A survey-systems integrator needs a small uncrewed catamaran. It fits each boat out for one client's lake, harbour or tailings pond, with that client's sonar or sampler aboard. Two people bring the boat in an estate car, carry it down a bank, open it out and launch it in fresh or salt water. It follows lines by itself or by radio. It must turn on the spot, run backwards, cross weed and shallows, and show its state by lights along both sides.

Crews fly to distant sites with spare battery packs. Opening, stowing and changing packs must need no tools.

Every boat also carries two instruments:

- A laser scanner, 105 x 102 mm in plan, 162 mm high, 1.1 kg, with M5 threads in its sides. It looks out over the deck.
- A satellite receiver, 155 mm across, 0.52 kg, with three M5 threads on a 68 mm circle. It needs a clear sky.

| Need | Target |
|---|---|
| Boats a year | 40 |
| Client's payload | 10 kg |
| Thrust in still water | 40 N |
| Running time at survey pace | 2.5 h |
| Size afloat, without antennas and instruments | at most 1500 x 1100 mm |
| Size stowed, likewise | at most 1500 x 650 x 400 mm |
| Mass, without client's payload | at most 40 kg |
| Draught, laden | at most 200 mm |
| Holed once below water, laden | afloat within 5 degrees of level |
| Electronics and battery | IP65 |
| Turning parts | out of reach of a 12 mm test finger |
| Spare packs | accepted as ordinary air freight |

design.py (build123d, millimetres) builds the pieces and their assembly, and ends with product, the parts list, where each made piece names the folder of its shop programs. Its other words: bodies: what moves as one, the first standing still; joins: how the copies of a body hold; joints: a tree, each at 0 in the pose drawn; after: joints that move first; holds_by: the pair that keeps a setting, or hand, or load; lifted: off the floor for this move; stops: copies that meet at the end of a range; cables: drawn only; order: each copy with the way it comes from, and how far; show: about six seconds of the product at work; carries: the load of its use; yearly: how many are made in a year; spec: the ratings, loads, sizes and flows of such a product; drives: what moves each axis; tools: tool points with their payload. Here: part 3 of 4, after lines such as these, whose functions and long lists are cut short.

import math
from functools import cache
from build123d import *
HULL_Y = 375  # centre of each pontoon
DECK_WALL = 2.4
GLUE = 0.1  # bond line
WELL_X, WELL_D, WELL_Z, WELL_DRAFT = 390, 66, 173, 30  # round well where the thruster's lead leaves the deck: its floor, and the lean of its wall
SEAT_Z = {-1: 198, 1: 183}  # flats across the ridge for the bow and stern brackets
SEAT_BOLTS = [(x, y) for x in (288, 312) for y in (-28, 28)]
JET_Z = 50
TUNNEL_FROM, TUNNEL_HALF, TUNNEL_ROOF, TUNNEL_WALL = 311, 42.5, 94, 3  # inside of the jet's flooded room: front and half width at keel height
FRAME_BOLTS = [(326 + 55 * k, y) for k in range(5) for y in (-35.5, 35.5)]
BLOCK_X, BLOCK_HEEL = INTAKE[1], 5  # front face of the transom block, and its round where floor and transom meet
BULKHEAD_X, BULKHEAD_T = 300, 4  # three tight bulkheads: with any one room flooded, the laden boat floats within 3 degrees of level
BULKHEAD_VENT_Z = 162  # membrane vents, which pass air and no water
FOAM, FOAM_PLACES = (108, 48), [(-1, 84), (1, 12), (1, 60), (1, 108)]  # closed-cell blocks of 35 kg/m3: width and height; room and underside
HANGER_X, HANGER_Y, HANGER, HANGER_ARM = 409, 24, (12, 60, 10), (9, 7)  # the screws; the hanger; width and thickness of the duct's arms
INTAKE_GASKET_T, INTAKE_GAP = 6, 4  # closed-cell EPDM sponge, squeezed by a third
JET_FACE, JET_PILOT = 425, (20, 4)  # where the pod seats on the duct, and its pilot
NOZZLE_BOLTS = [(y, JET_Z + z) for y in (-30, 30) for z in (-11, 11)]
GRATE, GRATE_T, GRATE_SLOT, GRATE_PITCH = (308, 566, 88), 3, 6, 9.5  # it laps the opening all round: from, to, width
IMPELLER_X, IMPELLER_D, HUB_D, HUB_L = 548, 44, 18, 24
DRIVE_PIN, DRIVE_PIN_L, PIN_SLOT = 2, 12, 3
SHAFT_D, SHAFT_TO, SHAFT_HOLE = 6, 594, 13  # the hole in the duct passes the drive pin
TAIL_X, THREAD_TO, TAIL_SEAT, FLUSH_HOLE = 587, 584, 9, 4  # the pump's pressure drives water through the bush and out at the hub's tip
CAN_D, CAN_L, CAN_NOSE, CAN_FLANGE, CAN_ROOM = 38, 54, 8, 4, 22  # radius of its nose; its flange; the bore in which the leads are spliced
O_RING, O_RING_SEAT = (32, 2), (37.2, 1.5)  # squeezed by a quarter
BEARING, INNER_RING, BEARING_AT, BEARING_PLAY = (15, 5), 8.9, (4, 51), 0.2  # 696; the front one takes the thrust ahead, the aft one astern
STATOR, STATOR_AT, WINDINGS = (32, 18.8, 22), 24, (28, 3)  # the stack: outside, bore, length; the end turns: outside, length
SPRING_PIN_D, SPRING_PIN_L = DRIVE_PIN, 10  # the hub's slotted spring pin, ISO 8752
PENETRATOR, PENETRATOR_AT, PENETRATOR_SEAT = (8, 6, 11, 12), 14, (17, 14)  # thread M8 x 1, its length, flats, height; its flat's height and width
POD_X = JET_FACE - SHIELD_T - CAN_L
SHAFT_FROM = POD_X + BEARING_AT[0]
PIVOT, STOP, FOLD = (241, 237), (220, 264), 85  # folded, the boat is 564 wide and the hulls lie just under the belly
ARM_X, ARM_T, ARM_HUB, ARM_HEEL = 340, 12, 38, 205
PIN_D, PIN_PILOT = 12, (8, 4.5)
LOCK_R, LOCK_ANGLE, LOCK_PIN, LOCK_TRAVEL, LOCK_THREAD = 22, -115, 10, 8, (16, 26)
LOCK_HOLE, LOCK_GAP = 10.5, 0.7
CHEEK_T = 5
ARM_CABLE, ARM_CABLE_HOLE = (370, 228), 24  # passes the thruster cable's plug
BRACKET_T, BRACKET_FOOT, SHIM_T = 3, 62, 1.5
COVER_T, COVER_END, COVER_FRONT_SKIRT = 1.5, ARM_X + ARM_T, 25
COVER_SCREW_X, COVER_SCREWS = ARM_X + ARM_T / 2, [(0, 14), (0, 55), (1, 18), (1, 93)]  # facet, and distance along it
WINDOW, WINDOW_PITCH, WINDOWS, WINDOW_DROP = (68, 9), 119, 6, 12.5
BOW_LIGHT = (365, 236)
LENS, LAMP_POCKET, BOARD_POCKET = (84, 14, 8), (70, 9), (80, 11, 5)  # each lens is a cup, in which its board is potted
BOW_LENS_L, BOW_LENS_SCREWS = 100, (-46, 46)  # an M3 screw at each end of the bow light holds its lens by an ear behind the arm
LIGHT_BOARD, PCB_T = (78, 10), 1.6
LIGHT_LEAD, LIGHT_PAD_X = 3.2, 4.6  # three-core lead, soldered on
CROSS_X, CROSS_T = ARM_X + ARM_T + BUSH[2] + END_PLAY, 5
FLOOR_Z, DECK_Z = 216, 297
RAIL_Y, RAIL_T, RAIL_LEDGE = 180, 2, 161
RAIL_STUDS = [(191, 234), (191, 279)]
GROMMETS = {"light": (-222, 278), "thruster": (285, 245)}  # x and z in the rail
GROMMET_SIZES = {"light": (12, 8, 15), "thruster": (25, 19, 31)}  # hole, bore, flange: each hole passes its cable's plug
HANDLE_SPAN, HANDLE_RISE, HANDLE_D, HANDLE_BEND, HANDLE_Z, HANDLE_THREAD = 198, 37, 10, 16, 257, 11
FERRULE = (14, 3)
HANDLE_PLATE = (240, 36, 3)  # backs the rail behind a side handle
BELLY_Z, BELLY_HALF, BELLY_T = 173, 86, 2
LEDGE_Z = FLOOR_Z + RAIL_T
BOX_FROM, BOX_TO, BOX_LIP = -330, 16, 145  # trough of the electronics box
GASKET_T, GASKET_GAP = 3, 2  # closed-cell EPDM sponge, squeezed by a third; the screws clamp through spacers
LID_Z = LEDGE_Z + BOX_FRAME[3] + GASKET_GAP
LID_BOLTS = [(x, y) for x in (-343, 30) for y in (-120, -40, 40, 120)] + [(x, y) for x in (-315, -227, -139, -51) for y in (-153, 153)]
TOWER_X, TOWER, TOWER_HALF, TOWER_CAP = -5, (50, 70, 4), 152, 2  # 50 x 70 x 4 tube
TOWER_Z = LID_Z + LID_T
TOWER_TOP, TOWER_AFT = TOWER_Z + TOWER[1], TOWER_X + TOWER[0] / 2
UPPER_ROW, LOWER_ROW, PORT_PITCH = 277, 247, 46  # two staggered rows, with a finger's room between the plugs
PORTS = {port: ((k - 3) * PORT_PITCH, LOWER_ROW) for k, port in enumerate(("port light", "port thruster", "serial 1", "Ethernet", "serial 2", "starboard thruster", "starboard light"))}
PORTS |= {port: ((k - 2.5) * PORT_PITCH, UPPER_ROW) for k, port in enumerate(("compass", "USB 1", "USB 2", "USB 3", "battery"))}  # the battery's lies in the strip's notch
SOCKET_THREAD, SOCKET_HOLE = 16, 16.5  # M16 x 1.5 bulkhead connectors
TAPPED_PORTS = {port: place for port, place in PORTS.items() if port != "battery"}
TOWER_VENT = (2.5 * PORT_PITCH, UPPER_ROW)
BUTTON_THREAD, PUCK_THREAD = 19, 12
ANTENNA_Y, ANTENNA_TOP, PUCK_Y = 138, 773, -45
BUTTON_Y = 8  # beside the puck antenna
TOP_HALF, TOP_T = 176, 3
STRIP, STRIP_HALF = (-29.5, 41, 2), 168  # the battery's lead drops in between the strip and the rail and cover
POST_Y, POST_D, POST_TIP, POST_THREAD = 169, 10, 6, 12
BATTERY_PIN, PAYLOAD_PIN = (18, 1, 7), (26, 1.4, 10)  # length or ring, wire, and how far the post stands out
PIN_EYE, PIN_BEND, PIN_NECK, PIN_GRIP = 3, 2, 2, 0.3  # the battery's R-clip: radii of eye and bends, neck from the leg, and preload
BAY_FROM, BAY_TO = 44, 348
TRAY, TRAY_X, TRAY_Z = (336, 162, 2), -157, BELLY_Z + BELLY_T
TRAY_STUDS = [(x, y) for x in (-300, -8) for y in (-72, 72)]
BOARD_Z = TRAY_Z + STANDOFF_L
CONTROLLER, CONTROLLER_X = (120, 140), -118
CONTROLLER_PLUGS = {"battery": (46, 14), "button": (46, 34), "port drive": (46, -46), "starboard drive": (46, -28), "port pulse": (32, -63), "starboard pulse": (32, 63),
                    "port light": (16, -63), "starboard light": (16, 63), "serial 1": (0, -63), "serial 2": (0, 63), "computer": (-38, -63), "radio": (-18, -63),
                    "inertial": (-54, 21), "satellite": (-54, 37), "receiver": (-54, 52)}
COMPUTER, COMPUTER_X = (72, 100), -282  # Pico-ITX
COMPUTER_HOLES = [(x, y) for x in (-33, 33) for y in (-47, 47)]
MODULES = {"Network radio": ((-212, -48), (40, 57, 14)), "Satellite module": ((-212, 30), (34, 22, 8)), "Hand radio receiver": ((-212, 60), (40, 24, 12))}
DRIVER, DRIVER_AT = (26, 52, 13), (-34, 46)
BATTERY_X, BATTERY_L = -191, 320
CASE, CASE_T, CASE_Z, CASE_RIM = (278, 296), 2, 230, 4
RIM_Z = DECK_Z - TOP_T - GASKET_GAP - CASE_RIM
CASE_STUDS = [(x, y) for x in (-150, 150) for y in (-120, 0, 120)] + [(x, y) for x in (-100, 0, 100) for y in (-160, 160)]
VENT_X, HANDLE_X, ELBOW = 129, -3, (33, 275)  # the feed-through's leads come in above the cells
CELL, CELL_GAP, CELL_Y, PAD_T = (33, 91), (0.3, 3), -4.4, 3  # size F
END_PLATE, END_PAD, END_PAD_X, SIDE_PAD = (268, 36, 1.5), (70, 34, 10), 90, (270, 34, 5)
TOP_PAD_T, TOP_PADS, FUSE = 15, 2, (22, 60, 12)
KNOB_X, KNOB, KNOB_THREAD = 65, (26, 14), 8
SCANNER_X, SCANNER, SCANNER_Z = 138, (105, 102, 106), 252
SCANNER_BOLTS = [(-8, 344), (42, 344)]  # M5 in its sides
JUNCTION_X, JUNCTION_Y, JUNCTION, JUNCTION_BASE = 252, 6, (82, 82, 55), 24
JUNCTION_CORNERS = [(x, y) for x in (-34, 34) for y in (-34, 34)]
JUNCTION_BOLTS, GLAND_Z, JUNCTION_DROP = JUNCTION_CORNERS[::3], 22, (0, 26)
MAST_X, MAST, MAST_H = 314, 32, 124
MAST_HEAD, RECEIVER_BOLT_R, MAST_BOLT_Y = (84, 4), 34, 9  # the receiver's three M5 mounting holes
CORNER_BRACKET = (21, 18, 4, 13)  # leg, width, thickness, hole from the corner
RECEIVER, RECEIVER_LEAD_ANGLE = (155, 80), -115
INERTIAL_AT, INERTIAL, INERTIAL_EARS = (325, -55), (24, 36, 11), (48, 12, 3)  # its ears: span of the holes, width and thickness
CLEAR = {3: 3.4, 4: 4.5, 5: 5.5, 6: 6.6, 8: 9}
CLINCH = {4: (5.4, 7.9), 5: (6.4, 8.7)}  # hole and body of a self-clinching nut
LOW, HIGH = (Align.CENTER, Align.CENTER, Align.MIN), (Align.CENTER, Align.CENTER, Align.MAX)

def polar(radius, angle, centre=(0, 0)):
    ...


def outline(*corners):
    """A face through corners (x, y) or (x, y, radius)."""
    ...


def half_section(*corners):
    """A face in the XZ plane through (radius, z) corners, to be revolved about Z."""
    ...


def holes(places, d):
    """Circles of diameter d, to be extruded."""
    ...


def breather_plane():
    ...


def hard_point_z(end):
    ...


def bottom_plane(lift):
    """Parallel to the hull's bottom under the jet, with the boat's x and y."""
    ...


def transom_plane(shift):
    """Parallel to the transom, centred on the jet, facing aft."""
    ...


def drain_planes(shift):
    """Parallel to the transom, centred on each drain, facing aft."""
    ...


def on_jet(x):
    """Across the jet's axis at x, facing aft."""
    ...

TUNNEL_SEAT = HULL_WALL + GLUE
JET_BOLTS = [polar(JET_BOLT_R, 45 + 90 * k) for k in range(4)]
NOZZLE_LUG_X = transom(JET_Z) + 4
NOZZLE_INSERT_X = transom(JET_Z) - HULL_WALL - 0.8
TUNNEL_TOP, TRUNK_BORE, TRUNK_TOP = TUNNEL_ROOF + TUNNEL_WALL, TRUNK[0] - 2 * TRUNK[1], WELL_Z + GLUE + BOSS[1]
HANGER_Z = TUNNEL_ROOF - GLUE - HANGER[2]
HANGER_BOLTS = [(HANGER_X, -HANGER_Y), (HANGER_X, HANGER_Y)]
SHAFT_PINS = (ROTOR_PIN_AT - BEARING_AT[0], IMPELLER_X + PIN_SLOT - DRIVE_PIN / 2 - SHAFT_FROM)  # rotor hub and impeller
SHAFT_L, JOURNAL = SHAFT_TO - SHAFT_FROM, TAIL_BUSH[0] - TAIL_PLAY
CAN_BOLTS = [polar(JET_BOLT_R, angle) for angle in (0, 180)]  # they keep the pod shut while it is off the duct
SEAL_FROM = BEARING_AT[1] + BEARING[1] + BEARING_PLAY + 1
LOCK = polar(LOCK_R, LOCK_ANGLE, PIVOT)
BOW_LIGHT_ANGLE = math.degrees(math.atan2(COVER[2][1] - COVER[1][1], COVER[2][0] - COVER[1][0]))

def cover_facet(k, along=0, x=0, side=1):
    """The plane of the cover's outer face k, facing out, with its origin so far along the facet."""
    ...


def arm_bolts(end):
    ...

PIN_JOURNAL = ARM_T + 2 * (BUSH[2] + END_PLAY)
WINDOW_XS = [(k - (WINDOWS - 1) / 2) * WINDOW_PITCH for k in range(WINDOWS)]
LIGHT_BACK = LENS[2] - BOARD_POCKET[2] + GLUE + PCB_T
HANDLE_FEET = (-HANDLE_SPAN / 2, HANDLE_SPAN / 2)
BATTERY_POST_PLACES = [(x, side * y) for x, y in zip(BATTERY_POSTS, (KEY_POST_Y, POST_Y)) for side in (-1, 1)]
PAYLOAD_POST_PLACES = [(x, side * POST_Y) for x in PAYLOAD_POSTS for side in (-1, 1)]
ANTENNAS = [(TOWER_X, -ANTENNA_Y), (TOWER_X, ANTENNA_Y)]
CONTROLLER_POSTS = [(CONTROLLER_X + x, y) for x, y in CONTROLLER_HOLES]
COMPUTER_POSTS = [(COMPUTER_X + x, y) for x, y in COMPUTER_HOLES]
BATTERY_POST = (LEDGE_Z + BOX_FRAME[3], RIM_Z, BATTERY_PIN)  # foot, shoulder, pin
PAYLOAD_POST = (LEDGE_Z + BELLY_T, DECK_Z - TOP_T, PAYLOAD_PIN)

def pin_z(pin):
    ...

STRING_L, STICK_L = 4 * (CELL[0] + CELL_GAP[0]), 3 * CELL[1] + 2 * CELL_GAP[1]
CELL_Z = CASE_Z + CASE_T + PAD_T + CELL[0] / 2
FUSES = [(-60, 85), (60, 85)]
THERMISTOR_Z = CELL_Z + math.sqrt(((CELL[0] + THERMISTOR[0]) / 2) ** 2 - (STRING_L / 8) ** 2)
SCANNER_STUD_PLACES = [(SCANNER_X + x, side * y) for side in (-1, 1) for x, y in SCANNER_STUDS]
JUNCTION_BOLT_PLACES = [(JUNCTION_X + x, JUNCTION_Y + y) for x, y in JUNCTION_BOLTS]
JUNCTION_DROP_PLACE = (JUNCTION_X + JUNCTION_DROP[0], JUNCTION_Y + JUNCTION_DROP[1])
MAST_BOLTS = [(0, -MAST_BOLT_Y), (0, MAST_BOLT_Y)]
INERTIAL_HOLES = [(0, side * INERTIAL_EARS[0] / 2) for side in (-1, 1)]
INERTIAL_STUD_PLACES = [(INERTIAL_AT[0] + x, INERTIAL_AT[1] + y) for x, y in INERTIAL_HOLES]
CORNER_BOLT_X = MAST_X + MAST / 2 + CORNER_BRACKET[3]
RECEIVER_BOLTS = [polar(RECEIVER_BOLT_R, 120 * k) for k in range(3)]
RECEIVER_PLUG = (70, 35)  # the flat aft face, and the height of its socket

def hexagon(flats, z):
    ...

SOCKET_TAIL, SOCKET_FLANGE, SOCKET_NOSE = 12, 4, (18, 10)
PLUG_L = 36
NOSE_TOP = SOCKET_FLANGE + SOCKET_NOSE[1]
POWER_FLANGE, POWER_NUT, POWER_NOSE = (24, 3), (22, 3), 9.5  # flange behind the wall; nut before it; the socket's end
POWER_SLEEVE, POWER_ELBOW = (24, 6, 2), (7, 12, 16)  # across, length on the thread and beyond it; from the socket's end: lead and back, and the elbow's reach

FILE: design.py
def make_receiver_plug():
    with BuildPart() as plug:
        revolve(half_section((0, 0), (9, 0), (9, -9), (13, -9), (13, 6, 1), (8, 6), (8, 24, 4), (0, 24)), axis=Axis.Z)
        with Locations(Plane.YZ * Pos(0, 17)):
            Cylinder(5.5, 16, align=LOW)
        with PolarLocations(13.7, 12, 10):
            Cylinder(1.6, 20, mode=Mode.SUBTRACT)
        upright = Plane.XZ.rotated((0, 0, 90 - RECEIVER_LEAD_ANGLE))
        extrude(upright * outline((12, -4), (17, -2, 1), (20, 12, 1), (17, 13), (15, 5), (12, 5)), amount=3.5, both=True)  # the latch
    return plug.part


LEAD_OFF, ELBOW_TAIL, ELBOW_REACH = 11, 8, 26  # from the battery's side to its lead


def make_elbow_gland():
    with BuildPart() as gland:
        revolve(half_section((0, -ELBOW_TAIL), (SOCKET_THREAD / 2, -ELBOW_TAIL), (SOCKET_THREAD / 2, 0), (10.5, 0), (10.5, 3), (8, 3), (8, 19, 6), (0, 19)), axis=Axis.Z)
        with Locations(Plane.YZ * Pos(0, LEAD_OFF)):
            Cylinder(7, ELBOW_REACH, align=LOW)
    return gland.part


def make_antenna_socket():
    """N type, in a tapped M16 hole."""
    with BuildPart() as socket:
        revolve(half_section((0, -10), (SOCKET_THREAD / 2, -10), (SOCKET_THREAD / 2, 18), (4, 18), (4, 10), (0, 10)), axis=Axis.Z)
        extrude(hexagon(19, 0), amount=4)
    return socket.part


ANTENNA_Z = TOWER_TOP + STRIP[2] + 18


def make_antenna(collar, sleeve):
    top = ANTENNA_TOP - ANTENNA_Z
    with BuildPart() as antenna:
        revolve(half_section((0, 0), (SOCKET_THREAD / 2, 0), (SOCKET_THREAD / 2, -9), (10, -9), (10, collar), (9, collar + 1), (9, sleeve), (7.5, sleeve + 2), (7.5, top - 10), (8.2, top - 10), (8.2, top, 2), (0, top)), axis=Axis.Z)
    return antenna.part


def make_network_antenna():
    return make_antenna(8, 92)


def make_radio_antenna():
    return make_antenna(16, 76)


def make_puck_antenna():
    with BuildPart() as puck:
        revolve(half_section((0, -10), (PUCK_THREAD / 2, -10), (PUCK_THREAD / 2, 0), (25, 0), (25, 19, 3), (20, 19.3), (20, 20), (0, 20)), axis=Axis.Z)
    return puck.part


BUTTON_DEPTH = 22


def make_power_button():
    with BuildPart() as button:
        revolve(half_section((0, -BUTTON_DEPTH), (8, -BUTTON_DEPTH), (8, -12), (BUTTON_THREAD / 2, -12), (BUTTON_THREAD / 2, 0), (11, 0), (11, 2, 1), (7.2, 2), (7.2, 5, 1), (0, 5)), axis=Axis.Z)
    return button.part


def make_vent():
    with BuildPart() as vent:
        revolve(half_section((0, -6), (3, -6), (3, 2), (5.5, 2), (5.5, 6, 1.5), (0, 6)), axis=Axis.Z)
        extrude(hexagon(10, 0), amount=2.5)
    return vent.part


def make_module(size):
    """A cased unit with a row of keyed sockets along its top."""
    with BuildPart() as module:
        Box(*size, align=LOW)
        fillet(module.edges().filter_by(Axis.Z), 2)
        with Locations((0, 0, size[2])):
            Box(8, size[1] - 6, 3, align=LOW)
    return module.part


def make_inertial_unit():
    """Potted, with its lead moulded into its fore face; z = 0 is its sole, and it hangs below."""
    span, wide, thick = INERTIAL_EARS
    with BuildPart() as unit:
        Box(*INERTIAL, align=HIGH)
        fillet(unit.edges().filter_by(Axis.Z), 2)
        with BuildSketch():
            SlotCenterToCenter(span, wide, rotation=90)
            add(holes(INERTIAL_HOLES, CLEAR[4]), mode=Mode.SUBTRACT)
        extrude(amount=-thick)
    return unit.part


COMPUTER_PORTS = (24, 14)  # x and height of its row of headers


def make_computer():
    with BuildPart() as computer:
        with BuildSketch():
            Rectangle(*COMPUTER)
            add(holes(COMPUTER_HOLES, 3.2), mode=Mode.SUBTRACT)
        extrude(amount=PCB_T)
        with Locations((-8, 0, PCB_T)):
            Box(44, 80, 6, align=LOW)
            with GridLocations(0, 7.8, 1, 11):
                Box(44, 2, 22, align=LOW)
        with Locations((COMPUTER_PORTS[0], 0, 0)):
            Box(12, 84, COMPUTER_PORTS[1], align=LOW)
    return computer.part


def make_plunger_body():
    d, length = LOCK_THREAD
    with BuildPart() as body:
        Cylinder(d / 2, length, align=HIGH)
        chamfer(body.edges().group_by(Axis.Z)[0], 0.9)
        extrude(hexagon(19, 0), amount=8)
        Cylinder(LOCK_PIN / 2 + 0.03, 4 * length, mode=Mode.SUBTRACT)
    return body.part


def make_plunger_pin():
    tip, r = -LOCK_THREAD[1] - LOCK_TRAVEL, LOCK_PIN / 2 - 0.01
    with BuildPart() as pin:
        revolve(half_section((0, tip), (r - 0.8, tip), (r, tip + 0.8), (r, 8.3), (9.6, 8.3), (9.6, 19, 6), (15.5, 25, 2), (15.5, 31, 3), (7, 37.3, 10), (0, 37.3)), axis=Axis.Z)
    return pin.part

def make_bush(bore, outside, flange, thick, length):
    with BuildPart() as bush:
        revolve(half_section((bore / 2, -length), (outside / 2 - 0.3, -length), (outside / 2, 0.8 - length), (outside / 2, 0), (flange / 2, 0), (flange / 2, thick), (bore / 2 + 0.3, thick), (bore / 2, thick - 0.3)), axis=Axis.Z)
    return bush.part


def make_ring_pin(across, d, _):
    """One spring wire: a straight leg along x through the post, and a ring that is sprung over it."""
    ring, knee, leg = across / 2, across / 8, min(8, across / 2 - d)
    turn = math.degrees(math.asin(knee / (ring - knee)))
    heel = (polar(ring - knee, turn)[0], 0)
    with BuildPart() as pin:
        with BuildLine() as wire:
            Line((-leg, 0), heel)
            TangentArc(heel, polar(ring, turn), tangent=(1, 0))
            CenterArc((0, 0), ring, turn, 325)
        with BuildSketch(Plane.YZ.offset(-leg)):
            Circle(d / 2)
        sweep(path=wire.line)
    return pin.part


def make_r_clip(length, d, _):
    """One spring wire: a straight leg along x through the post, an eye to pull it by, and a wave that snaps over the post and presses on it."""
    grip, y = (POST_TIP + d) / 2 - PIN_GRIP, PIN_NECK + PIN_BEND
    x = math.sqrt((grip + PIN_BEND) ** 2 - y ** 2)  # the bends on both sides of the post are centred at -x, y and x, y
    eye = x + math.sqrt((PIN_EYE + PIN_BEND) ** 2 - (y - PIN_EYE) ** 2)
    tip, bend = eye + PIN_EYE + d / 2 - length, Vector(x, y)
    with BuildPart() as clip:
        with BuildLine() as wire:
            run = Line((tip, 0), (eye, 0))
            for end in (bend + (Vector(eye, PIN_EYE) - bend).normalized() * PIN_BEND, bend.normalized() * grip,
                        Vector(-x, y).normalized() * grip, Vector(-x, y) + Vector(polar(PIN_BEND, 210))):
                run = TangentArc(run @ 1, end, tangent=run % 1)
        with BuildSketch(Plane.YZ.offset(tip)):
            Circle(d / 2)
        sweep(path=wire.line)
    return clip.part


def make_grommet(lead):
    hole, bore, flange = (d / 2 for d in GROMMET_SIZES[lead])
    with BuildPart() as grommet:
        revolve(half_section((bore, 2), (flange, 2, 1), (flange, 0), (hole, 0), (hole, -RAIL_T), (flange, -RAIL_T), (flange, -RAIL_T - 2, 1), (bore, -RAIL_T - 2)), axis=Axis.Z)
    return grommet.part


CLIP_BORE, CLIP_OFF = 5.6, 5
LEAD_D, LEAD_CLIP_OFF, LEAD_CLIP_X = 7, 6, 120  # the battery's lead, and its clip on the battery's side


def make_cable_clip(bore, off):
    """Self-adhesive; the cable runs along x."""
    with BuildPart() as clip:
        Box(16, 12, 1.5, align=LOW)
        with Locations((0, 0, off)):
            Cylinder(bore / 2 + 1.4, 8, rotation=(0, 90, 0))
            Cylinder(bore / 2, 8, rotation=(0, 90, 0), mode=Mode.SUBTRACT)
    return clip.part


JOINT_L, JOINT_OFF = 60, 6


def make_lamp_connector():
    """An M8 plug and socket, screwed together along x, in a self-adhesive holder."""
    with BuildPart() as connector:
        Box(24, 14, 1.5, align=LOW)
        with Locations((0, 0, JOINT_OFF)):
            Cylinder(5, 34, rotation=(0, 90, 0))
            Cylinder(3.5, JOINT_L, rotation=(0, 90, 0))
    return connector.part


# ================================================================ standard parts

BUTTON_HEAD = {3: (5.7, 1.65, 2), 4: (7.6, 2.2, 2.5), 5: (9.5, 2.75, 3)}  # across, high, key
NUT = {3: (5.5, 2.4, 4), 4: (7, 3.2, 5), 5: (8, 4.7, 6.2)}  # flats, hexagon, over the nylon ring


def shank(d, length):
    return [(0, -length), (0.38 * d, -length), (d / 2, 0.12 * d - length)]


def make_button_screw(d, length):
    across, high, key = BUTTON_HEAD[d]
    with BuildPart() as screw:
        revolve(half_section(*shank(d, length), (d / 2, 0), (across / 2, 0), (across / 2, 0.3 * high), (across / 4, high, d / 2), (0, high)), axis=Axis.Z)
        extrude(hexagon(key, high), amount=-0.6 * high, mode=Mode.SUBTRACT)
    return screw.part


def make_cap_screw(d, length):
    with BuildPart() as screw:
        revolve(half_section(*shank(d, length), (d / 2, 0), (5.5 / 2, 0), (5.5 / 2, d - 0.3), (5 / 2, d), (0, d)), axis=Axis.Z)
        extrude(hexagon(2.5, d), amount=-1.6, mode=Mode.SUBTRACT)
    return screw.part


def make_countersunk_screw(d, length):
    with BuildPart() as screw:
        revolve(half_section(*shank(d, length), (d / 2, -0.62 * d), (1.12 * d, 0), (0, 0)), axis=Axis.Z)
        extrude(hexagon(BUTTON_HEAD[d][2], 0), amount=-0.4 * d, mode=Mode.SUBTRACT)
    return screw.part


def make_nut(d, flats, high, ring=0):
    with BuildPart() as nut:
        extrude(hexagon(flats, 0), amount=high)
        if ring:
            Cylinder(0.47 * flats, ring, align=LOW)
        Cylinder(d / 2, 30, mode=Mode.SUBTRACT)
    return nut.part


def make_sleeve(bore, outside, z0, z1):
    """Washers, inserts, standoffs, studs and pins."""
    with BuildPart() as sleeve:
        revolve(half_section((bore / 2, z0), (outside / 2, z0), (outside / 2, z1), (bore / 2, z1)), axis=Axis.Z)
    return sleeve.part


def make_clinch_nut(d):
    hole, body = CLINCH[d]
    with BuildPart() as nut:
        revolve(half_section((d / 2, -0.9), (hole / 2, -0.9), (hole / 2, 0), (body / 2, 0), (body / 2, 2), (d / 2, 2)), axis=Axis.Z)
    return nut.part


# ================================================================ where each copy sits, and in which order

PLACES, JOINS = {}, []
BODIES = {"chassis": []}
X, Y, Z = Vector(1, 0, 0), Vector(0, 1, 0), Vector(0, 0, 1)
SIDES = {"port": -1, "starboard": 1}
FLAT_YZ = Plane.YZ.location  # stands a plate drawn in y and z across the boat


def facing(point, way, across=None):
    """A place whose z axis points along way."""
    return Plane(Vector(point), x_dir=across, z_dir=way).location


def put(piece, place, body="chassis"):
    PLACES.setdefault(piece, []).append(place)
    BODIES.setdefault(body, []).append(f"{piece}-{len(PLACES[piece])}")
    return BODIES[body][-1]


def step(copies, way, travel):
    return {"put": copies, "from": [round(v, 5) for v in Vector(way)], "travel": travel}


class Bench:
    """A list of assembly steps on one body."""

    def __init__(self, body="chassis", origin=Location()):
        self.steps, self.body, self.origin = [], body, origin

    def fit(self, piece, places, way=None, travel=40, then=None, **joins):
        """Brings copies in from way, and before that from then. joins: how=the copies that each is joined to."""
        copies = [put(piece, self.origin * place, self.body) for place in (places if isinstance(places, list) else [places])]
        self.steps.append({"put": copies, "path": [list(way * travel), list(then)]} if then else step(copies, way, travel) if way else {"put": copies})
        for how, others in joins.items():
            JOINS.extend([copy, other, how] for copy in copies for other in (others if isinstance(others, list) else [others]))
        return copies if isinstance(places, list) else copies[0]

    def drive(self, piece, points, way, travel=25, **joins):
        """Fasteners whose z axes point the way they come from."""
        return self.fit(piece, [facing(p, way) for p in points], way, travel, **joins)

    def take(self, name, other, way=None, travel=60, path=None):
        move = {"path": path} if path else step([], way, travel)
        self.steps += [{"group": name, "steps": other.steps}, {**move, "put": ["@" + name]}]

    def handle(self, middle, way, along, wall):
        feet = [Vector(middle) + along * s for s in HANDLE_FEET]
        self.drive("Ferrule", feet, way)
        self.fit("Handle", facing(Vector(middle) + way * FERRULE[1], way, along), way)
        self.drive("Screw M5x16", [p - way * wall for p in feet], -way)


def build_pod(name, origin):
    """The sealed motor with its shaft. It is shut, and tried for leaks under water, before it goes on the duct."""
    pod, spin = Bench(f"{name} side", origin), f"{name} impeller"
    at = lambda z: on_jet(POD_X + z).location
    pin = lambda z, y: facing((SHAFT_FROM + z, y, JET_Z), Y, X)
    can = pod.fit("Motor can", at(0))
    stator = pod.fit("Motor stator", at(STATOR_AT), X, glue=can)
    pod.drive("Penetrator", [(POD_X + PENETRATOR_AT, 0, JET_Z + PENETRATOR_SEAT[0])], Z)

    core, rotor = Bench(spin, origin), Bench(spin, origin)
    hub = core.fit("Rotor hub", at(0))
    magnets = core.fit("Motor rotor", at(STATOR_AT), X, glue=hub)  # two-part epoxy
    shaft = rotor.fit("Jet shaft", at(BEARING_AT[0]))

    def press_bearing(z):
        """From the front, so that it never passes the seal's track."""
        rotor.fit("Bearing inner ring", at(z), -X, 60, press=shaft)
        rotor.steps[-1]["put"].append(put("Bearing outer ring", origin * at(z), pod.body))

    press_bearing(BEARING_AT[1])
    rotor.take(f"{name} rotor hub", core, -X)
    rotor.fit("Spring pin", pin(SHAFT_PINS[0], SPRING_PIN_L / 2), Y, press=[shaft, hub])
    press_bearing(BEARING_AT[0])
    pod.take(f"{name} rotor", rotor, X)

    lid = Bench(pod.body, origin)
    shield = lid.fit("End shield", at(0))
    lid.fit("Shaft seal", at(SEAL_FROM), -X, press=shield)
    pod.fit("O-ring", at(CAN_L - O_RING_SEAT[1] / 2), X, SHAFT_L)
    pod.take(f"{name} end shield", lid, X, SHAFT_L)
    pod.drive("Cap screw M3x8", [(POD_X + CAN_L - CAN_FLANGE, y, JET_Z + z) for y, z in CAN_BOLTS], -X)
    pod.body = spin
    pod.fit("Drive pin", pin(SHAFT_PINS[1], -DRIVE_PIN_L / 2), Y, press=shaft)
    return pod, [stator, magnets]


def build_jet(name, origin):
    """Duct, pod and impeller: a unit that is tried on the bench, and goes into the finished pontoon from below."""
    jet, (pod, motor) = Bench(f"{name} side", origin), build_pod(name, origin)
    ring = lambda x: [(x, y, JET_Z + z) for y, z in JET_BOLTS]
    duct = jet.fit("Intake duct", Location())
    jet.drive("Insert M3", ring(JET_FACE), -X, press=duct)
    jet.take(f"{name} pod", pod, -X, SHAFT_L)
    jet.drive("Cap screw M3x16", ring(POD_X + CAN_L - CAN_FLANGE), -X)
    jet.body = pod.body
    jet.fit("Impeller", on_jet(IMPELLER_X).location, X, 60)
    jet.drive("Lock nut M5", [(IMPELLER_X + HUB_L, 0, JET_Z)], X)  # just snug: it bears on the drive pin
    return jet, motor


def build_tunnel(name, origin):
    """All of ABS, solvent-welded on the forming tool's twin."""
    liner = Bench(f"{name} side", origin)
    tunnel = liner.fit("Jet tunnel", Location())
    hanger, block = Bench(liner.body, origin), Bench(liner.body, origin)
    bar = hanger.fit("Jet hanger", Pos(0, 0, HANGER_Z), glue=tunnel)
    hanger.drive("Insert M3", [(*p, HANGER_Z) for p in HANGER_BOLTS], -Z, press=bar)
    liner.take(f"{name} hanger", hanger, -Z, 100)
    plug = block.fit("Transom block", Location(), glue=tunnel)
    block.drive("Insert M3", [(NOZZLE_INSERT_X, *p) for p in NOZZLE_BOLTS], X, press=plug)
    block.drive("Insert M8", [p.origin for p in drain_planes(-TUNNEL_SEAT)], transom_plane(0).z_dir, press=plug)
    liner.take(f"{name} block", block, X)
    collar = liner.fit("Trunk collar", Pos(WELL_X, 0, TUNNEL_TOP + GLUE), Z, glue=tunnel)
    trunk = liner.fit("Cable trunk", Pos(WELL_X, 0, TUNNEL_TOP), Z, glue=collar)
    return liner, trunk, (tunnel, plug)


def build_pontoon(name, side):
    origin, down, aft = Pos(0, side * HULL_Y, 0), -bottom_plane(0).z_dir, transom_plane(0).z_dir
    boat = Bench(f"{name} side", origin)
    hull = boat.fit("Hull", Location())
    frame = Bench(boat.body, origin)
    sill = frame.fit("Intake frame", bottom_plane(TUNNEL_SEAT).location, glue=hull)
    frame.drive("Insert M3", [bottom_plane(TUNNEL_SEAT).from_local_coords(p) for p in FRAME_BOLTS], down, press=sill)
    boat.take(f"{name} frame", frame, Z, 220)
    liner, trunk, (tunnel, plug) = build_tunnel(name, origin)
    boat.take(f"{name} tunnel", liner, Z, 220)  # straight down into its cement

    walls = {}
    for piece, end in (("Bow bulkhead", -1), ("Middle bulkhead", 0), ("Stern bulkhead", 1)):
        wall, way = Bench(boat.body, origin), end or 1
        walls[end] = wall.fit(piece, Pos(end * BULKHEAD_X - BULKHEAD_T / 2, 0, 0) * FLAT_YZ, glue=hull)
        wall.drive("Vent", [(end * BULKHEAD_X + way * BULKHEAD_T / 2, 0, BULKHEAD_VENT_Z)], X * way)
        boat.take(f"{name} {piece.lower()}", wall, Z, 220)
    for end, z in FOAM_PLACES:
        boat.fit("Flotation foam", Pos(end * BULKHEAD_X / 2, 0, z), Z, 220, glue=[walls[0], walls[end]])
    boat.fit("Stern foam", Location(), Z, 220, glue=tunnel)

    top = Bench(boat.body, origin)
    deck = top.fit("Deck", Location())
    for end in (-1, 1):
        top.fit("Hard point", Pos(end * BULKHEAD_X, 0, hard_point_z(end)), -Z, 70, glue=[deck, walls[end]])
    top.fit("Vent", breather_plane().location, breather_plane().z_dir)
    top.fit("Thin nut M6", breather_plane().offset(-DECK_WALL) * Rot(180, 0, 0), -breather_plane().z_dir)
    boat.take(f"{name} deck", top, Z, 80)
    JOINS.extend([*([hull, other, "glue"] for other in (tunnel, plug)), *([deck, other, "glue"] for other in (hull, *walls.values()))])
    boat.fit("Trunk collar", Pos(WELL_X, 0, WELL_Z + GLUE), Z, glue=[deck, trunk])
    boat.fit("Rub strip", Location(), glue=[hull, deck])
    boat.steps[-1]["in_place"] = "opened"

    jet, motor = build_jet(name, origin)
    boat.take(f"{name} jet", jet, path=[[BLOCK_X - SHAFT_TO - 1.5, 0, 0], [0, 0, -100]])
    boat.drive("Cap screw M3x12", [(*p, HANGER_Z - HANGER_ARM[1]) for p in HANGER_BOLTS], -Z, 90)
    tail = Bench(boat.body, origin)
    nozzle = tail.fit("Stator nozzle", Location())
    tail.drive("Tail bush", [(TAIL_X, 0, JET_Z)], -X, press=nozzle)
    boat.take(f"{name} nozzle", tail, X)
    boat.drive("Cap screw M3x12", [(NOZZLE_LUG_X, *p) for p in NOZZLE_BOLTS], X)
    under, skid = bottom_plane(-GRATE_T), Bench(boat.body, origin)
    grate = skid.fit("Intake grate", under.location)
    skid.fit("Intake gasket", bottom_plane((INTAKE_GAP - INTAKE_GASKET_T) / 2).location, -down, glue=grate)
    boat.take(f"{name} grate", skid, down, 20)
    boat.drive("Countersunk screw M3x10", [under.from_local_coords(p) for p in FRAME_BOLTS], down)
    boat.drive("Drain plug", [p.origin for p in drain_planes(0)], aft)
    boat.fit("Bung", Pos(WELL_X, 0, TRUNK_TOP), Z, press=trunk)
    return boat, motor


def light_places(side):
    """Each lens's flange, facing out, from the stern forward to the bow arm."""
    slope = Vector(0, *polar(1, BOW_LIGHT_ANGLE))
    return [cover_facet(2, WINDOW_DROP, x, side).offset(-COVER_T - GLUE) for x in WINDOW_XS[::-1]] + [Plane((GLUE - ARM_X, side * BOW_LIGHT[0], BOW_LIGHT[1]), x_dir=(0, side * slope.Y, slope.Z), z_dir=-X)]


def add_lights(bench, kind, planes, host):
    lenses = bench.fit(f"{kind} lens", [p.location for p in planes], -planes[0].z_dir, 20, glue=host)
    boards = bench.fit("Light board", [p.offset(-LIGHT_BACK).location for p in planes], -planes[0].z_dir, 20)
    resin = bench.fit(f"{kind} potting", [p.offset(-LIGHT_BACK).location for p in planes])
    bench.steps[-1]["in_place"] = "poured"
    JOINS.extend([a, b, "glue"] for pairs in (zip(boards, lenses), zip(resin, lenses)) for a, b in pairs)


CLIPS, FEED_JOINT, BOW_JOINT = (-60, 200), (40, 30), (-262, 60)  # under the cover: x, and for the connectors the way along its facet
LID_CLIPS, LID_LANE = (-95, -183), 154  # on the box's lid, beside the battery


def clip_plane(x, side, along=FEED_JOINT[1]):
    return Plane(cover_facet(1, along, x, side).offset(-COVER_T - GLUE).origin, x_dir=X, z_dir=-cover_facet(1, side=side).z_dir)


def across(x, side, thickness):
    """Stands a starboard plate with its forward face at x, or turns it over to port."""
    return Pos(x, 0, 0) * FLAT_YZ if side > 0 else Pos(x + thickness, 0, 0) * Rot(0, 0, 180) * FLAT_YZ


def build_side(name, side):
    whole, motor = build_pontoon(name, side)
    whole.origin, arms = Location(), {}
    for end, piece in ((-1, "Bow arm"), (1, "Stern arm")):
        leg, sole = Bench(whole.body), Pos(end * ARM_X, side * HULL_Y, SEAT_Z[end] + SHIM_T) * Rot(0, 0, 180 * (end > 0))
        whole.fit("Seat shim", sole * Pos(0, 0, -SHIM_T), Z)
        bracket = leg.fit("Right bracket" if end * side < 0 else "Left bracket", sole)
        leg.drive("Clinch nut M5", [(end * (ARM_X - BRACKET_T), side * y, z) for y, z in arm_bolts(end)], X * -end, press=bracket)
        whole.take(f"{name} {piece.lower()} bracket", leg, Z)
        whole.drive("Screw M5x14", [(end * x, side * HULL_Y + y, SEAT_Z[end] + SHIM_T + BRACKET_T) for x, y in SEAT_BOLTS], Z)
        plate = Bench(whole.body)
        arms[end] = plate.fit(piece, across(ARM_X if end > 0 else -ARM_X - ARM_T, side, ARM_T))
        for way in (-1, 1):
            plate.drive("Bush", [(end * (ARM_X + ARM_T / 2) + way * ARM_T / 2, side * PIVOT[0], PIVOT[1])], X * way, press=arms[end])
        if end < 0:
            lamp = light_places(side)[-1]
            add_lights(plate, "Bow", [lamp], arms[end])
            plate.drive("Screw M3x25", [lamp.from_local_coords((s, 0, GLUE + ARM_T)) for s in BOW_LENS_SCREWS], -X, 35)
            plate.drive("Lock nut M3", [lamp.from_local_coords((s, 0, -LENS[2])) for s in BOW_LENS_SCREWS], X)
        whole.take(f"{name} {piece.lower()}", plate, path=[[end * 10, 0, 0], [0, 0, 90]])
        whole.drive("Screw M5x20", [(end * (ARM_X + ARM_T), side * y, z) for y, z in arm_bolts(end)], X * end)
    lid = Bench(whole.body)
    cover = lid.fit(f"{name.capitalize()} cover", Location())
    add_lights(lid, "Side", light_places(side)[:-1], cover)
    lid.fit("Cable clip", [clip_plane(x, side).location for x in CLIPS], clip_plane(0, side).z_dir, 20, glue=cover)
    lid.fit("Lamp connector", [clip_plane(x, side, along).location for x, along in (FEED_JOINT, BOW_JOINT)], clip_plane(0, side).z_dir, 20, glue=cover)
    whole.take(f"{name} cover", lid, (0, side * 0.6, 0.8), 80)
    for k in (0, 1):
        whole.drive("Screw M4x8", [cover_facet(k, along, x, side).origin for facet_k, along in COVER_SCREWS if facet_k == k for x in (-COVER_SCREW_X, COVER_SCREW_X)], cover_facet(k, side=side).z_dir)
    return whole, motor, arms[-1]


def build_box():
    box = Bench()
    trough = box.fit("Box trough", Location())
    ends = [box.fit("End wall", Pos(x, 0, 0) * FLAT_YZ, way, weld=trough) for x, way in ((BOX_FROM - BELLY_T, -X), (BOX_TO, X))]  # TIG, sealed
    box.fit("Box frame", Pos(0, 0, LEDGE_Z), Z, weld=[trough, *ends])
    box.fit("Stud M4x10", [Pos(*p, BELLY_Z) for p in TRAY_STUDS], -Z, press=trough)  # set in sealant

    boards = Bench()
    tray = boards.fit("Board tray", Pos(0, 0, TRAY_Z))
    boards.fit("Standoff M3", [Pos(*p, TRAY_Z) for p in CONTROLLER_POSTS + COMPUTER_POSTS], -Z, press=tray)
    boards.fit("Controller board", Pos(CONTROLLER_X, 0, BOARD_Z), Z)
    boards.fit("Computer", Pos(COMPUTER_X, 0, BOARD_Z), Z)
    boards.drive("Screw M3x6", [(*p, BOARD_Z + PCB_T) for p in CONTROLLER_POSTS + COMPUTER_POSTS], Z)
    for piece, (place, _) in MODULES.items():  # on adhesive thermal pads
        boards.fit(piece, Pos(*place, TRAY_Z + TRAY[2]), Z, glue=tray)
    boards.fit("Motor driver", [Pos(DRIVER_AT[0], side * DRIVER_AT[1], TRAY_Z + TRAY[2]) for side in (-1, 1)], Z, glue=tray)
    box.take("board tray", boards, Z, 70)
    box.drive("Lock nut M4", [(*p, TRAY_Z + TRAY[2]) for p in TRAY_STUDS], Z)

    top = Bench()
    lid = top.fit("Box lid", Pos(0, 0, LID_Z))
    tower = top.fit("Tower", Location(), Z, weld=lid)
    for side in (-1, 1):
        top.fit("Tower cap", facing((TOWER_X, side * TOWER_HALF, TOWER_Z + TOWER[1] / 2), Y * side, X), Y * side, weld=[tower, lid])
    top.drive("Clinch nut M4", [(*p, TOWER_Z) for p in LID_BOLTS], Z, 8, press=lid)
    top.fit("Antenna strip", Pos(0, 0, TOWER_TOP), Z, glue=tower)  # bedded in sealant
    top.drive("Vent", [(TOWER_AFT, *TOWER_VENT)], X)
    top.drive("Antenna socket", [(*p, TOWER_TOP + STRIP[2]) for p in ANTENNAS], Z)
    top.drive("Puck antenna", [(TOWER_X, PUCK_Y, TOWER_TOP + STRIP[2])], Z)
    top.drive("Power button", [(TOWER_X, BUTTON_Y, TOWER_TOP + STRIP[2])], Z, 50)
    top.fit("Battery socket", facing((TOWER_AFT, *PORTS["battery"]), X, Y), -X, 20, then=Z * -70)  # from inside, through the window
    top.fit("Panel nut M18", facing((TOWER_AFT, *PORTS["battery"]), X, Y), X, 25)
    for port, place in TAPPED_PORTS.items():
        kind = [word for word in port.split() if word in ("Ethernet", "serial", "USB", "light", "thruster", "compass")][0]
        top.fit(f"{kind[0].upper()}{kind[1:]} socket", facing((TOWER_AFT, *place), X, Y), X, 25)
    top.fit("Cable clip", [Pos(x, side * LID_LANE, TOWER_Z + GLUE) for x in LID_CLIPS for side in (-1, 1)], Z, glue=lid)
    box.fit("Box gasket", Pos(0, 0, LID_Z - (GASKET_GAP + GASKET_T) / 2), Z)
    box.drive("Spacer M4", [(*p, LID_Z - GASKET_GAP) for p in LID_BOLTS], Z)
    box.take("box lid", top, Z)
    box.drive("Screw M4x10", [(*p, LEDGE_Z) for p in LID_BOLTS], -Z)
    return box


def build_battery():
    pack = Bench(origin=Pos(BATTERY_X, 0, 0))
    case = pack.fit("Battery case", Location())
    walls = [pack.fit(piece, Plane.XZ.offset(-y).location, way, weld=case) for piece, y, way in (("Battery side", CASE_T - CASE[1] / 2, -Y), ("Battery lead side", CASE[1] / 2, Y))]  # TIG, sealed
    pack.fit("Battery rim", Pos(0, 0, RIM_Z), Z, weld=[case, *walls])
    pad = pack.fit("Bottom pad", Pos(0, 0, CASE_Z + CASE_T), Z, 70, glue=case)  # pads and fuse holders are on double-sided tape
    middle, ends = CASE_Z + CASE_T + PAD_T + END_PLATE[1] / 2, [CELL_Y + end * (STICK_L / 2 + 0.5) for end in (-1, 1)]
    for end in (-1, 1):
        pack.fit("Side pad", facing((end * (CASE[0] / 2 - CASE_T), CELL_Y, middle), X * -end, Y), X * -end, 20, then=Z * 60, glue=case)
    pack.fit("End pad", [facing((end * END_PAD_X, CASE[1] / 2 - CASE_T, middle), -Y, X) for end in (-1, 1)], -Y, 20, then=Z * 60, glue=walls[1])
    cells = Bench(origin=pack.origin)
    strings = cells.fit("Cell string", [Pos(end * STRING_L / 2, CELL_Y, CELL_Z) for end in (-1, 1)], glue=pad)
    for y, way in zip(ends, (-Y, Y)):
        cells.fit("End plate", facing((0, y, middle), way, Z.cross(way)), way, glue=strings)
    for end, string in zip((-1, 1), strings):  # in thermal adhesive
        cells.fit("Thermistor", facing((end * STRING_L / 2, CELL_Y, THERMISTOR_Z), Y), Z, glue=string)
    pack.take("cells", cells, Z, 70)
    pack.fit("Elbow gland", facing((ELBOW[0], CASE[1] / 2, ELBOW[1]), Y, X), Y)  # after the cells, so that nothing is pushed past its leads
    pack.fit("Bulkhead nut", facing((ELBOW[0], CASE[1] / 2 - CASE_T, ELBOW[1]), -Y, Z), -Y, ELBOW_TAIL, then=Z * 60)
    pack.fit("Lead clip", facing((LEAD_CLIP_X, CASE[1] / 2 + GLUE, ELBOW[1]), Y, X), Y, glue=walls[1])
    for place, string in zip(FUSES, strings):
        pack.fit("Fuse holder", Pos(*place, CELL_Z + CELL[0] / 2) * Rot(0, 0, 90), Z, glue=string)
    below = strings
    for layer in range(TOP_PADS, 0, -1):
        below = pack.fit("Top pad", Pos(0, 0, DECK_Z - TOP_T - layer * TOP_PAD_T), Z, glue=below)
    pack.fit("Battery gasket", Pos(0, 0, DECK_Z - TOP_T - (GASKET_GAP + GASKET_T) / 2), Z)
    pack.drive("Spacer M4", [(*p, RIM_Z + CASE_RIM) for p in CASE_STUDS], Z)
    top = Bench(origin=pack.origin)
    lid = top.fit("Battery lid", Pos(0, 0, DECK_Z - TOP_T))
    top.fit("Stud M4x15", [facing((*p, DECK_Z), -Z) for p in CASE_STUDS], Z, press=lid)  # outside the seal
    top.drive("Sealing washer M5", [(HANDLE_X + x, 0, DECK_Z - TOP_T) for x in HANDLE_FEET], -Z)
    top.handle((HANDLE_X, 0, DECK_Z), Z, X, TOP_T + 1)
    top.drive("Vent", [(VENT_X, 0, DECK_Z)], Z)
    pack.take("battery lid", top, Z)
    pack.drive("Lock nut M4", [(*p, RIM_Z) for p in CASE_STUDS], -Z)
    return pack


MAST_TOP = DECK_Z + MAST_H
RECEIVER_Z = MAST_TOP + MAST_HEAD[1]
RECEIVER_SOCKET = Vector(MAST_X + RECEIVER_PLUG[0] + 13, 0, RECEIVER_Z + RECEIVER_PLUG[1])
RECEIVER_LEAD = Vector(0, *polar(1, RECEIVER_LEAD_ANGLE))
GLAND = Vector(JUNCTION_X, JUNCTION_Y - JUNCTION[1] / 2, DECK_Z + GLAND_Z)


def build_payload():
    deck, under = Bench(), DECK_Z - TOP_T
    cover = deck.fit("Payload cover", Pos(0, 0, under))
    deck.fit("Stud M4x15", [facing((*p, DECK_Z), -Z) for p in SCANNER_STUD_PLACES + INERTIAL_STUD_PLACES], Z, press=cover)
    deck.drive("Clinch nut M4", [(CORNER_BOLT_X, 0, under)], -Z, press=cover)
    deck.fit("Cover knob", Pos(KNOB_X, 0, DECK_Z), Z)
    deck.drive("Screw M5x10", [(KNOB_X, 0, under)], -Z)
    deck.fit("Inertial unit", Pos(*INERTIAL_AT, under), -Z)
    deck.drive("Lock nut M4", [(*p, under - INERTIAL_EARS[2]) for p in INERTIAL_STUD_PLACES], -Z)

    deck.fit("Junction base", Pos(JUNCTION_X, JUNCTION_Y, DECK_Z), Z, 80)
    deck.drive("Screw M4x10", [(*p, under) for p in JUNCTION_BOLT_PLACES], -Z)
    for point, way in ((GLAND, -Y), (Vector(*JUNCTION_DROP_PLACE, DECK_Z), -Z)):
        deck.drive("Gland", [point], way)
        deck.drive("Bulkhead nut", [point - way * 3], -way, 12, then=Z * 60)
    deck.fit("Junction lid", Pos(JUNCTION_X, JUNCTION_Y, DECK_Z), Z)
    deck.drive("Screw M4x10", [(JUNCTION_X + x, JUNCTION_Y + y, DECK_Z + JUNCTION_BASE + 3) for x, y in JUNCTION_CORNERS], Z, 45)

    scanner = Bench(origin=Pos(SCANNER_X, 0, 0))
    scanner.fit("Scanner body", Pos(0, 0, SCANNER_Z))
    scanner.steps[-1]["put"].append(put("Scanner head", Pos(SCANNER_X, 0, SCANNER_Z + SCANNER[2])))
    for name, side in SIDES.items():
        scanner.fit(f"{name.capitalize()} scanner bracket", Location(), Y * side)
        scanner.drive("Screw M5x10", [(x, side * (SCANNER[1] / 2 + BRACKET_T), z) for x, z in SCANNER_BOLTS], Y * side)
    deck.take("scanner", scanner, -Z, 140)
    deck.drive("Lock nut M4", [(*p, under - BRACKET_T) for p in SCANNER_STUD_PLACES], -Z)

    mast = Bench(origin=Pos(MAST_X, 0, 0))
    mast.fit("Mast", Pos(0, 0, DECK_Z))
    mast.fit("Mast head", Pos(0, 0, MAST_TOP), Z)
    mast.drive("Countersunk screw M5x12", [(*p, RECEIVER_Z) for p in MAST_BOLTS], Z)
    mast.fit("Satellite receiver", Pos(0, 0, RECEIVER_Z), Z)
    mast.drive("Screw M5x12", [(*p, MAST_TOP) for p in RECEIVER_BOLTS], -Z)
    deck.take("mast", mast, Z)
    deck.drive("Screw M5x12", [(MAST_X + x, y, under) for x, y in MAST_BOLTS], -Z)
    deck.fit("Corner bracket", Pos(MAST_X + MAST / 2, 0, DECK_Z), X)
    deck.drive("Screw M4x10", [(CORNER_BOLT_X, 0, DECK_Z + CORNER_BRACKET[2])], Z, 14)
    deck.drive("Screw M4x10", [(MAST_X + MAST / 2 + CORNER_BRACKET[2], 0, DECK_Z + CORNER_BRACKET[3])], X)
    deck.fit("Receiver plug", facing(RECEIVER_SOCKET, X, RECEIVER_LEAD), X)
    return deck

def build_boat():
    boat, folds = Bench(), {}
    boat.take("electronics box", build_box(), Z)
    for name, side in SIDES.items():
        rail = Bench()
        web = rail.fit(f"{name.capitalize()} rail", Location())
        rail.fit("Handle plate", facing((0, side * (RAIL_Y - RAIL_T), HANDLE_Z), Y * -side, X), Y * -side)
        rail.handle((0, side * RAIL_Y, HANDLE_Z), Y * side, X, RAIL_T + HANDLE_PLATE[2])
        for lead, (x, z) in GROMMETS.items():
            rail.drive(f"{lead.capitalize()} grommet", [(x, side * RAIL_Y, z)], Y * side, snap=web)
        boat.take(f"{name} rail", rail, Y * side)
    bay = Bench()
    trough = bay.fit("Payload bay", Location())
    for x, way in ((BAY_FROM - BELLY_T, -X), (BAY_TO, X)):
        bay.fit("End wall", Pos(x, 0, 0) * FLAT_YZ, way, weld=trough)  # TIG
    boat.take("payload bay", bay, X, 330)
    for piece, places, (foot, _, _), screw in (("Battery retainer", BATTERY_POST_PLACES, BATTERY_POST, "Screw M5x16"), ("Payload post", PAYLOAD_POST_PLACES, PAYLOAD_POST, "Screw M5x12")):
        boat.fit(piece, [Pos(*p, foot) for p in places], Z, 100)
        boat.drive(screw, [(*p, FLOOR_Z) for p in places], -Z)
    for end in (-1, 1):
        cross = Bench()
        plate = cross.fit("Cross plate", across(CROSS_X if end > 0 else -CROSS_X - CROSS_T, 1, CROSS_T))
        studs = [(side * y, z) for side in (-1, 1) for y, z in RAIL_STUDS]
        cross.fit("Stud M4x15", [facing((end * (CROSS_X + CROSS_T), *p), X * -end) for p in studs], X * end, press=plate)
        cross.handle((end * (CROSS_X + CROSS_T), 0, HANDLE_Z), X * end, Y, CROSS_T)
        boat.take(f"{'stern' if end > 0 else 'bow'} cross plate", cross, X * end)
        boat.drive("Lock nut M4", [(end * (CROSS_X - RAIL_T), *p) for p in studs], X * -end)

    cheek_x = CROSS_X - PIN_JOURNAL
    for name, side in SIDES.items():
        whole, motor, arm = build_side(name, side)
        boat.take(f"{name} side", whole, (0, side * 0.94, -0.34), 160)
        for end in (-1, 1):
            spots = [(side * y, z) for y, z in (PIVOT, STOP)]
            pins = boat.fit("Fold pin", [facing((end * (cheek_x - PIN_PILOT[1]), *p), X * end) for p in spots], X * -end, 30)
            boat.fit("Cheek", across(cheek_x - CHEEK_T if end > 0 else -cheek_x, side, CHEEK_T), X * -end, 200, then=Z * 100)
            for x, way in ((CROSS_X + CROSS_T, end), (cheek_x - CHEEK_T, -end)):
                boat.drive("Washer M5", [(end * x, *p) for p in spots], X * way, 15)
                boat.drive("Screw M5x10", [(end * x + way, *p) for p in spots], X * way)
            if end < 0:
                boat.drive("Thin nut M16", [(CHEEK_T - cheek_x, side * LOCK[0], LOCK[1])], X, 170, then=Z * 120)
                seat = facing((LOCK_THREAD[1] + LOCK_GAP - ARM_X, side * LOCK[0], LOCK[1]), X)
                boat.fit("Index pin body", seat, X, 160, then=Z * 120)
                boat.steps[-1]["put"].append(lock := put("Index pin", seat, f"{name} lock"))
                folds[name] = {"arm": arm, "stop": pins[1], "lock": lock, "motor": motor}

    noses = lambda caps: [(TOWER_AFT + NOSE_TOP, *place) for port, place in TAPPED_PORTS.items() if ("USB" in port) == caps]
    boat.drive("Cable plug", noses(False), X, 40, then=Z * 100)
    boat.drive("Port cap", noses(True), X, 30, then=Z * 100)
    boat.take("payload cover", build_payload(), Z, 120)
    boat.take("battery", build_battery(), Z, 120)
    boat.fit("Battery plug", facing((TOWER_AFT + POWER_NOSE, *PORTS["battery"]), X, Y), X, POWER_SLEEVE[1] + 0.5, then=Z * 60)
    for k, (x, y) in enumerate(BATTERY_POST_PLACES):  # each eye lies toward the middle of the lid
        way, inboard = (X, -X)[k // 2], Y if y < 0 else -Y
        boat.fit("Battery pin", facing((x, y, pin_z(BATTERY_PIN)), way.cross(inboard), way), way, 15, clamp=f"Battery retainer-{k + 1}")
    pins = boat.fit("Ring pin", [facing((*p, pin_z(PAYLOAD_PIN)), Z, (-X, X)[k // 2]) for k, p in enumerate(PAYLOAD_POST_PLACES)])
    boat.steps[-1]["in_place"] = "opened"
    JOINS.extend([pin, f"Payload post-{k + 1}", "clamp"] for k, pin in enumerate(pins))
    for piece, place in zip(("Network antenna", "Radio antenna"), ANTENNAS):
        boat.fit(piece, Pos(*place, ANTENNA_Z), Z)
    return boat.steps, folds


ORDER, FOLDS = build_boat()


# ================================================================ cables

BLACK_LEAD, GREY_LEAD, RED_LEAD = "black rubber", "#8b909c plastic", "red plastic"
PLUG_TOP, POWER_TOP = BOARD_Z + PCB_T + 8, BOARD_Z + PCB_T + 16  # where the leads leave the board's plugs
TAIL, PLUG_END = TOWER_AFT - SOCKET_TAIL, TOWER_AFT + NOSE_TOP + PLUG_L - 9  # the two ends of a socket and its plug


def run(body, d, *corners):
    """Points and headings along straight runs, joined by bends of a little over three diameters."""
    points = [Vector(c) for c in corners]
    ways = [(b - a).normalized() for a, b in zip(points, points[1:])]
    marks = [(points[0], ways[0])]
    for p, u, v in zip(points[1:], ways, ways[1:]):
        back = 3.1 * d * math.tan(math.radians(u.get_angle(v)) / 2)
        marks += [(p - u * back, u), (p + v * back, v)]
    marks.append((points[-1], ways[-1]))
    marks = [m for m, after in zip(marks, marks[1:]) if (after[0] - m[0]).dot(m[1]) > 1] + marks[-1:]
    return [[body, [round(c, 2) for c in p], [round(c, 4) for c in way]] for p, way in marks]


def cable(d, finish, *corners, body="chassis", beyond=()):
    return {"d": d, "finish": finish, "through": run(body, d, *corners) + list(beyond)}


def plug_at(name, z=PLUG_TOP):
    return Vector(CONTROLLER_X + CONTROLLER_PLUGS[name][0], CONTROLLER_PLUGS[name][1], z)


def pins(count):
    """Where the wires of a JST XH plug leave it, from its middle."""
    return [2.5 * (k - (count - 1) / 2) for k in range(count)]


def module_top(name, shift=0):
    (x, y), size = MODULES[name]
    return Vector(x, y + shift, TRAY_Z + TRAY[2] + size[2] + 3)


def over(start, end, level, *by):
    """Up from one socket, across at the level, and down into another."""
    return start, (start.X, start.Y, level), *[(*p, level) for p in by], (end.X, end.Y, level), end


def from_tower(port, shift, x, level, end, *by):
    """From a socket's tail down through the tower's window at x, along the box at the level, and down into a socket.
    The way is a service loop: with every lead plugged in, the lid lifts 120."""
    y, row = PORTS[port][0] + shift, PORTS[port][1]
    inside = max(-108 + shift, min(y, 108 + shift))
    return (TAIL, y, row), (x, y, row), *([(x, inside, LID_Z + 8)] if inside != y else []), (x, inside, level), *[(*p, level) for p in by], (end.X, end.Y, level), end


def side_cables(name, side):
    body, at = f"{name} side", lambda x, y, z: (x, side * y, z)
    (light_x, light_z), (jet_x, jet_z) = GROMMETS["light"], GROMMETS["thruster"]
    *lamps, bow = light_places(side)
    pad = lambda lamp, end, off=0: lamp.from_local_coords((end * LIGHT_PAD_X, 0, -LIGHT_BACK - off))
    under = lambda x, along=FEED_JOINT[1], off=JOINT_OFF: clip_plane(x, side, along).from_local_coords((0, 0, off))
    (feed_x, _), (bow_x, bow_along), reach = FEED_JOINT, BOW_JOINT, 13.5
    y_light, y_jet, y_driver = side * PORTS[f"{name} light"][0], side * PORTS[f"{name} thruster"][0], side * DRIVER_AT[1]
    lane, low = CASE[1] / 2 + LEAD_OFF, TOWER_Z + GLUE + CLIP_OFF
    arch, gland = ARM_CABLE[1] - 6, POD_X + PENETRATOR_AT
    driver = lambda y: Vector(DRIVER_AT[0], y_driver + side * y, TRAY_Z + TRAY[2] + DRIVER[2] + 3)
    return [
        cable(4, GREY_LEAD, at(PLUG_END, y_light, LOWER_ROW), at(80, y_light, LOWER_ROW), at(80, lane, low), at(-35, lane, low), at(-70, LID_LANE, low), at(-200, LID_LANE, low),
              at(light_x, lane, low + 2), at(light_x, lane, light_z), at(light_x, RAIL_Y + 8, light_z),
              beyond=run(body, 4, at(-140, 294, 262), at(-126, 318, 254), at(-140, 352, 226), under(CLIPS[0] - 40, off=CLIP_OFF), under(CLIPS[0] + 25, off=CLIP_OFF), under(feed_x - JOINT_L), under(feed_x - JOINT_L / 2))),
        cable(LIGHT_LEAD, GREY_LEAD, under(feed_x + JOINT_L / 2), under(feed_x + JOINT_L), under(CLIPS[1] - 25, off=CLIP_OFF), under(pad(lamps[0], 1).X, off=CLIP_OFF), pad(lamps[0], 1, reach), pad(lamps[0], 1), body=body),
        *[cable(LIGHT_LEAD, GREY_LEAD, pad(a, -1), pad(a, -1, reach), pad(b, 1, reach), pad(b, 1), body=body) for a, b in zip(lamps, lamps[1:])],
        cable(LIGHT_LEAD, GREY_LEAD, pad(lamps[-1], -1), pad(lamps[-1], -1, reach), under(pad(lamps[-1], -1).X - 6, bow_along), under(bow_x - JOINT_L / 2, bow_along), body=body),
        cable(LIGHT_LEAD, GREY_LEAD, under(bow_x + JOINT_L / 2, bow_along), under(bow_x + JOINT_L, bow_along), pad(bow, 1, bow_x + JOINT_L + ARM_X - LIGHT_BACK), pad(bow, 1), body=body),
        cable(6, BLACK_LEAD, at(PLUG_END, y_jet, LOWER_ROW), at(92, y_jet, LOWER_ROW), at(135, 150, jet_z), at(jet_x, 150, jet_z), at(jet_x, RAIL_Y + 12, jet_z),
              beyond=run(body, 6, at(jet_x + 8, ARM_CABLE[0] - 40, arch), at(jet_x + 16, ARM_CABLE[0], arch), at(WELL_X, HULL_Y, arch),
                         at(WELL_X, HULL_Y, WELL_Z - 20), at(gland, HULL_Y, TUNNEL_ROOF - 2), at(gland, HULL_Y, JET_Z + PENETRATOR_SEAT[0] + PENETRATOR[3] / 2))),
        cable(4, BLACK_LEAD, *from_tower(f"{name} thruster", 0, -5, 210, driver(0), (-110, side * 100), (-110, side * 74), (DRIVER_AT[0], side * 74))),
        *[cable(2.8, colour, *over(driver(3 * k - 16), plug_at(f"{name} drive", POWER_TOP) + X * (3.6 * k), 211.5 + 1.5 * k)) for k, colour in ((-1, RED_LEAD), (1, BLACK_LEAD))],
        cable(3, GREY_LEAD, *over(driver(16), plug_at(f"{name} pulse"), 203)),
        *[cable(1.4, GREY_LEAD, *from_tower(f"{name} light", pin, -5, 214, plug_at(f"{name} light") - X * side * pin, (-165 - side * pin, side * 108 + pin), (-165 - side * pin, side * 84 - pin), (plug_at(f"{name} light").X - side * pin, side * 84 - pin))) for pin in pins(3)],
    ]


def box_cables():
    header = lambda y: Vector(COMPUTER_X + COMPUTER_PORTS[0], y, BOARD_Z + COMPUTER_PORTS[1])
    roof = lambda y, z: ((TOWER_X, y, TOWER_TOP + STRIP[2] - 10), (TOWER_X, y, z))
    down = lambda end, level, *by: (*[(*p, level) for p in by], (end.X, end.Y, level), end)
    data = sorted((y, port) for port, (y, _) in PORTS.items() if port[:3] in ("USB", "Eth", "ser"))
    battery, (power_y, power_z) = lambda k: plug_at("battery", POWER_TOP) + X * (3.6 * k), PORTS["battery"]
    return [
        *[cable(3.4, colour, (TAIL, power_y, power_z - 2 * k), (-4, power_y, power_z - 2 * k), (-4, 32 + 2 * k, power_z - 2 * k),
                *down(battery(k), 216, (-4, 32 + 2 * k), (-135 - 2 * k, 23 + 2 * k), (-135 - 2 * k, -12 - 2 * k), (battery(k).X, -12 - 2 * k))) for k, colour in ((-1, RED_LEAD), (1, BLACK_LEAD))],
        cable(3, GREY_LEAD, (TOWER_X, BUTTON_Y, TOWER_TOP + STRIP[2] - BUTTON_DEPTH), *down(plug_at("button"), 206, (TOWER_X, BUTTON_Y), (-125, BUTTON_Y - 4), (-125, 34))),
        *[cable(3, RED_LEAD, *from_tower(port, 4 * side, -4, 216.5, plug_at(port, POWER_TOP), (-40, side * 56), (-175, side * 44), (-175, side * 63))) for port, side in (("serial 1", -1), ("serial 2", 1))],
        *[cable(3, BLACK_LEAD, *from_tower(port, 0, -12, 221, header(13 * k - 26), (-130, y + 66))) for k, (y, port) in enumerate(data)],
        cable(3, GREY_LEAD, *from_tower("compass", 0, -12, 221, plug_at("inertial"), (-130, -49))[:-2], (-152, -16, 207), plug_at("inertial", 207), plug_at("inertial")),
        cable(3, RED_LEAD, *over(plug_at("computer"), header(-39), 211, (-212, -56))),
        cable(3, RED_LEAD, *over(plug_at("radio"), module_top("Network radio", -16), 206, (-160, -72))),
        cable(3, BLACK_LEAD, *over(module_top("Network radio", 14), header(-6), 211)),
        *[cable(1.4, GREY_LEAD, *over(plug_at(plug) + Y * pin, module_top(unit, pin - 3), 202))
          for plug, unit, count in (("satellite", "Satellite module", 3), ("receiver", "Hand radio receiver", 3)) for pin in pins(count)],
        cable(2.5, GREY_LEAD, *roof(-ANTENNA_Y, 270), (-17, -118, 245), *down(module_top("Network radio"), 217.5, (-17, -118), (-240, -118), (-240, -48))),
        cable(2.5, GREY_LEAD, *roof(ANTENNA_Y, 270), (-17, 118, 245), *down(module_top("Hand radio receiver", 5), 217.5, (-17, 118), (-240, 118), (-240, 65))),
        cable(2.5, GREY_LEAD, *roof(PUCK_Y, 270), (-17, -34, 245), *down(module_top("Satellite module", 5), 217.5, (-17, -34), (-240, -22), (-240, 35))),
    ]
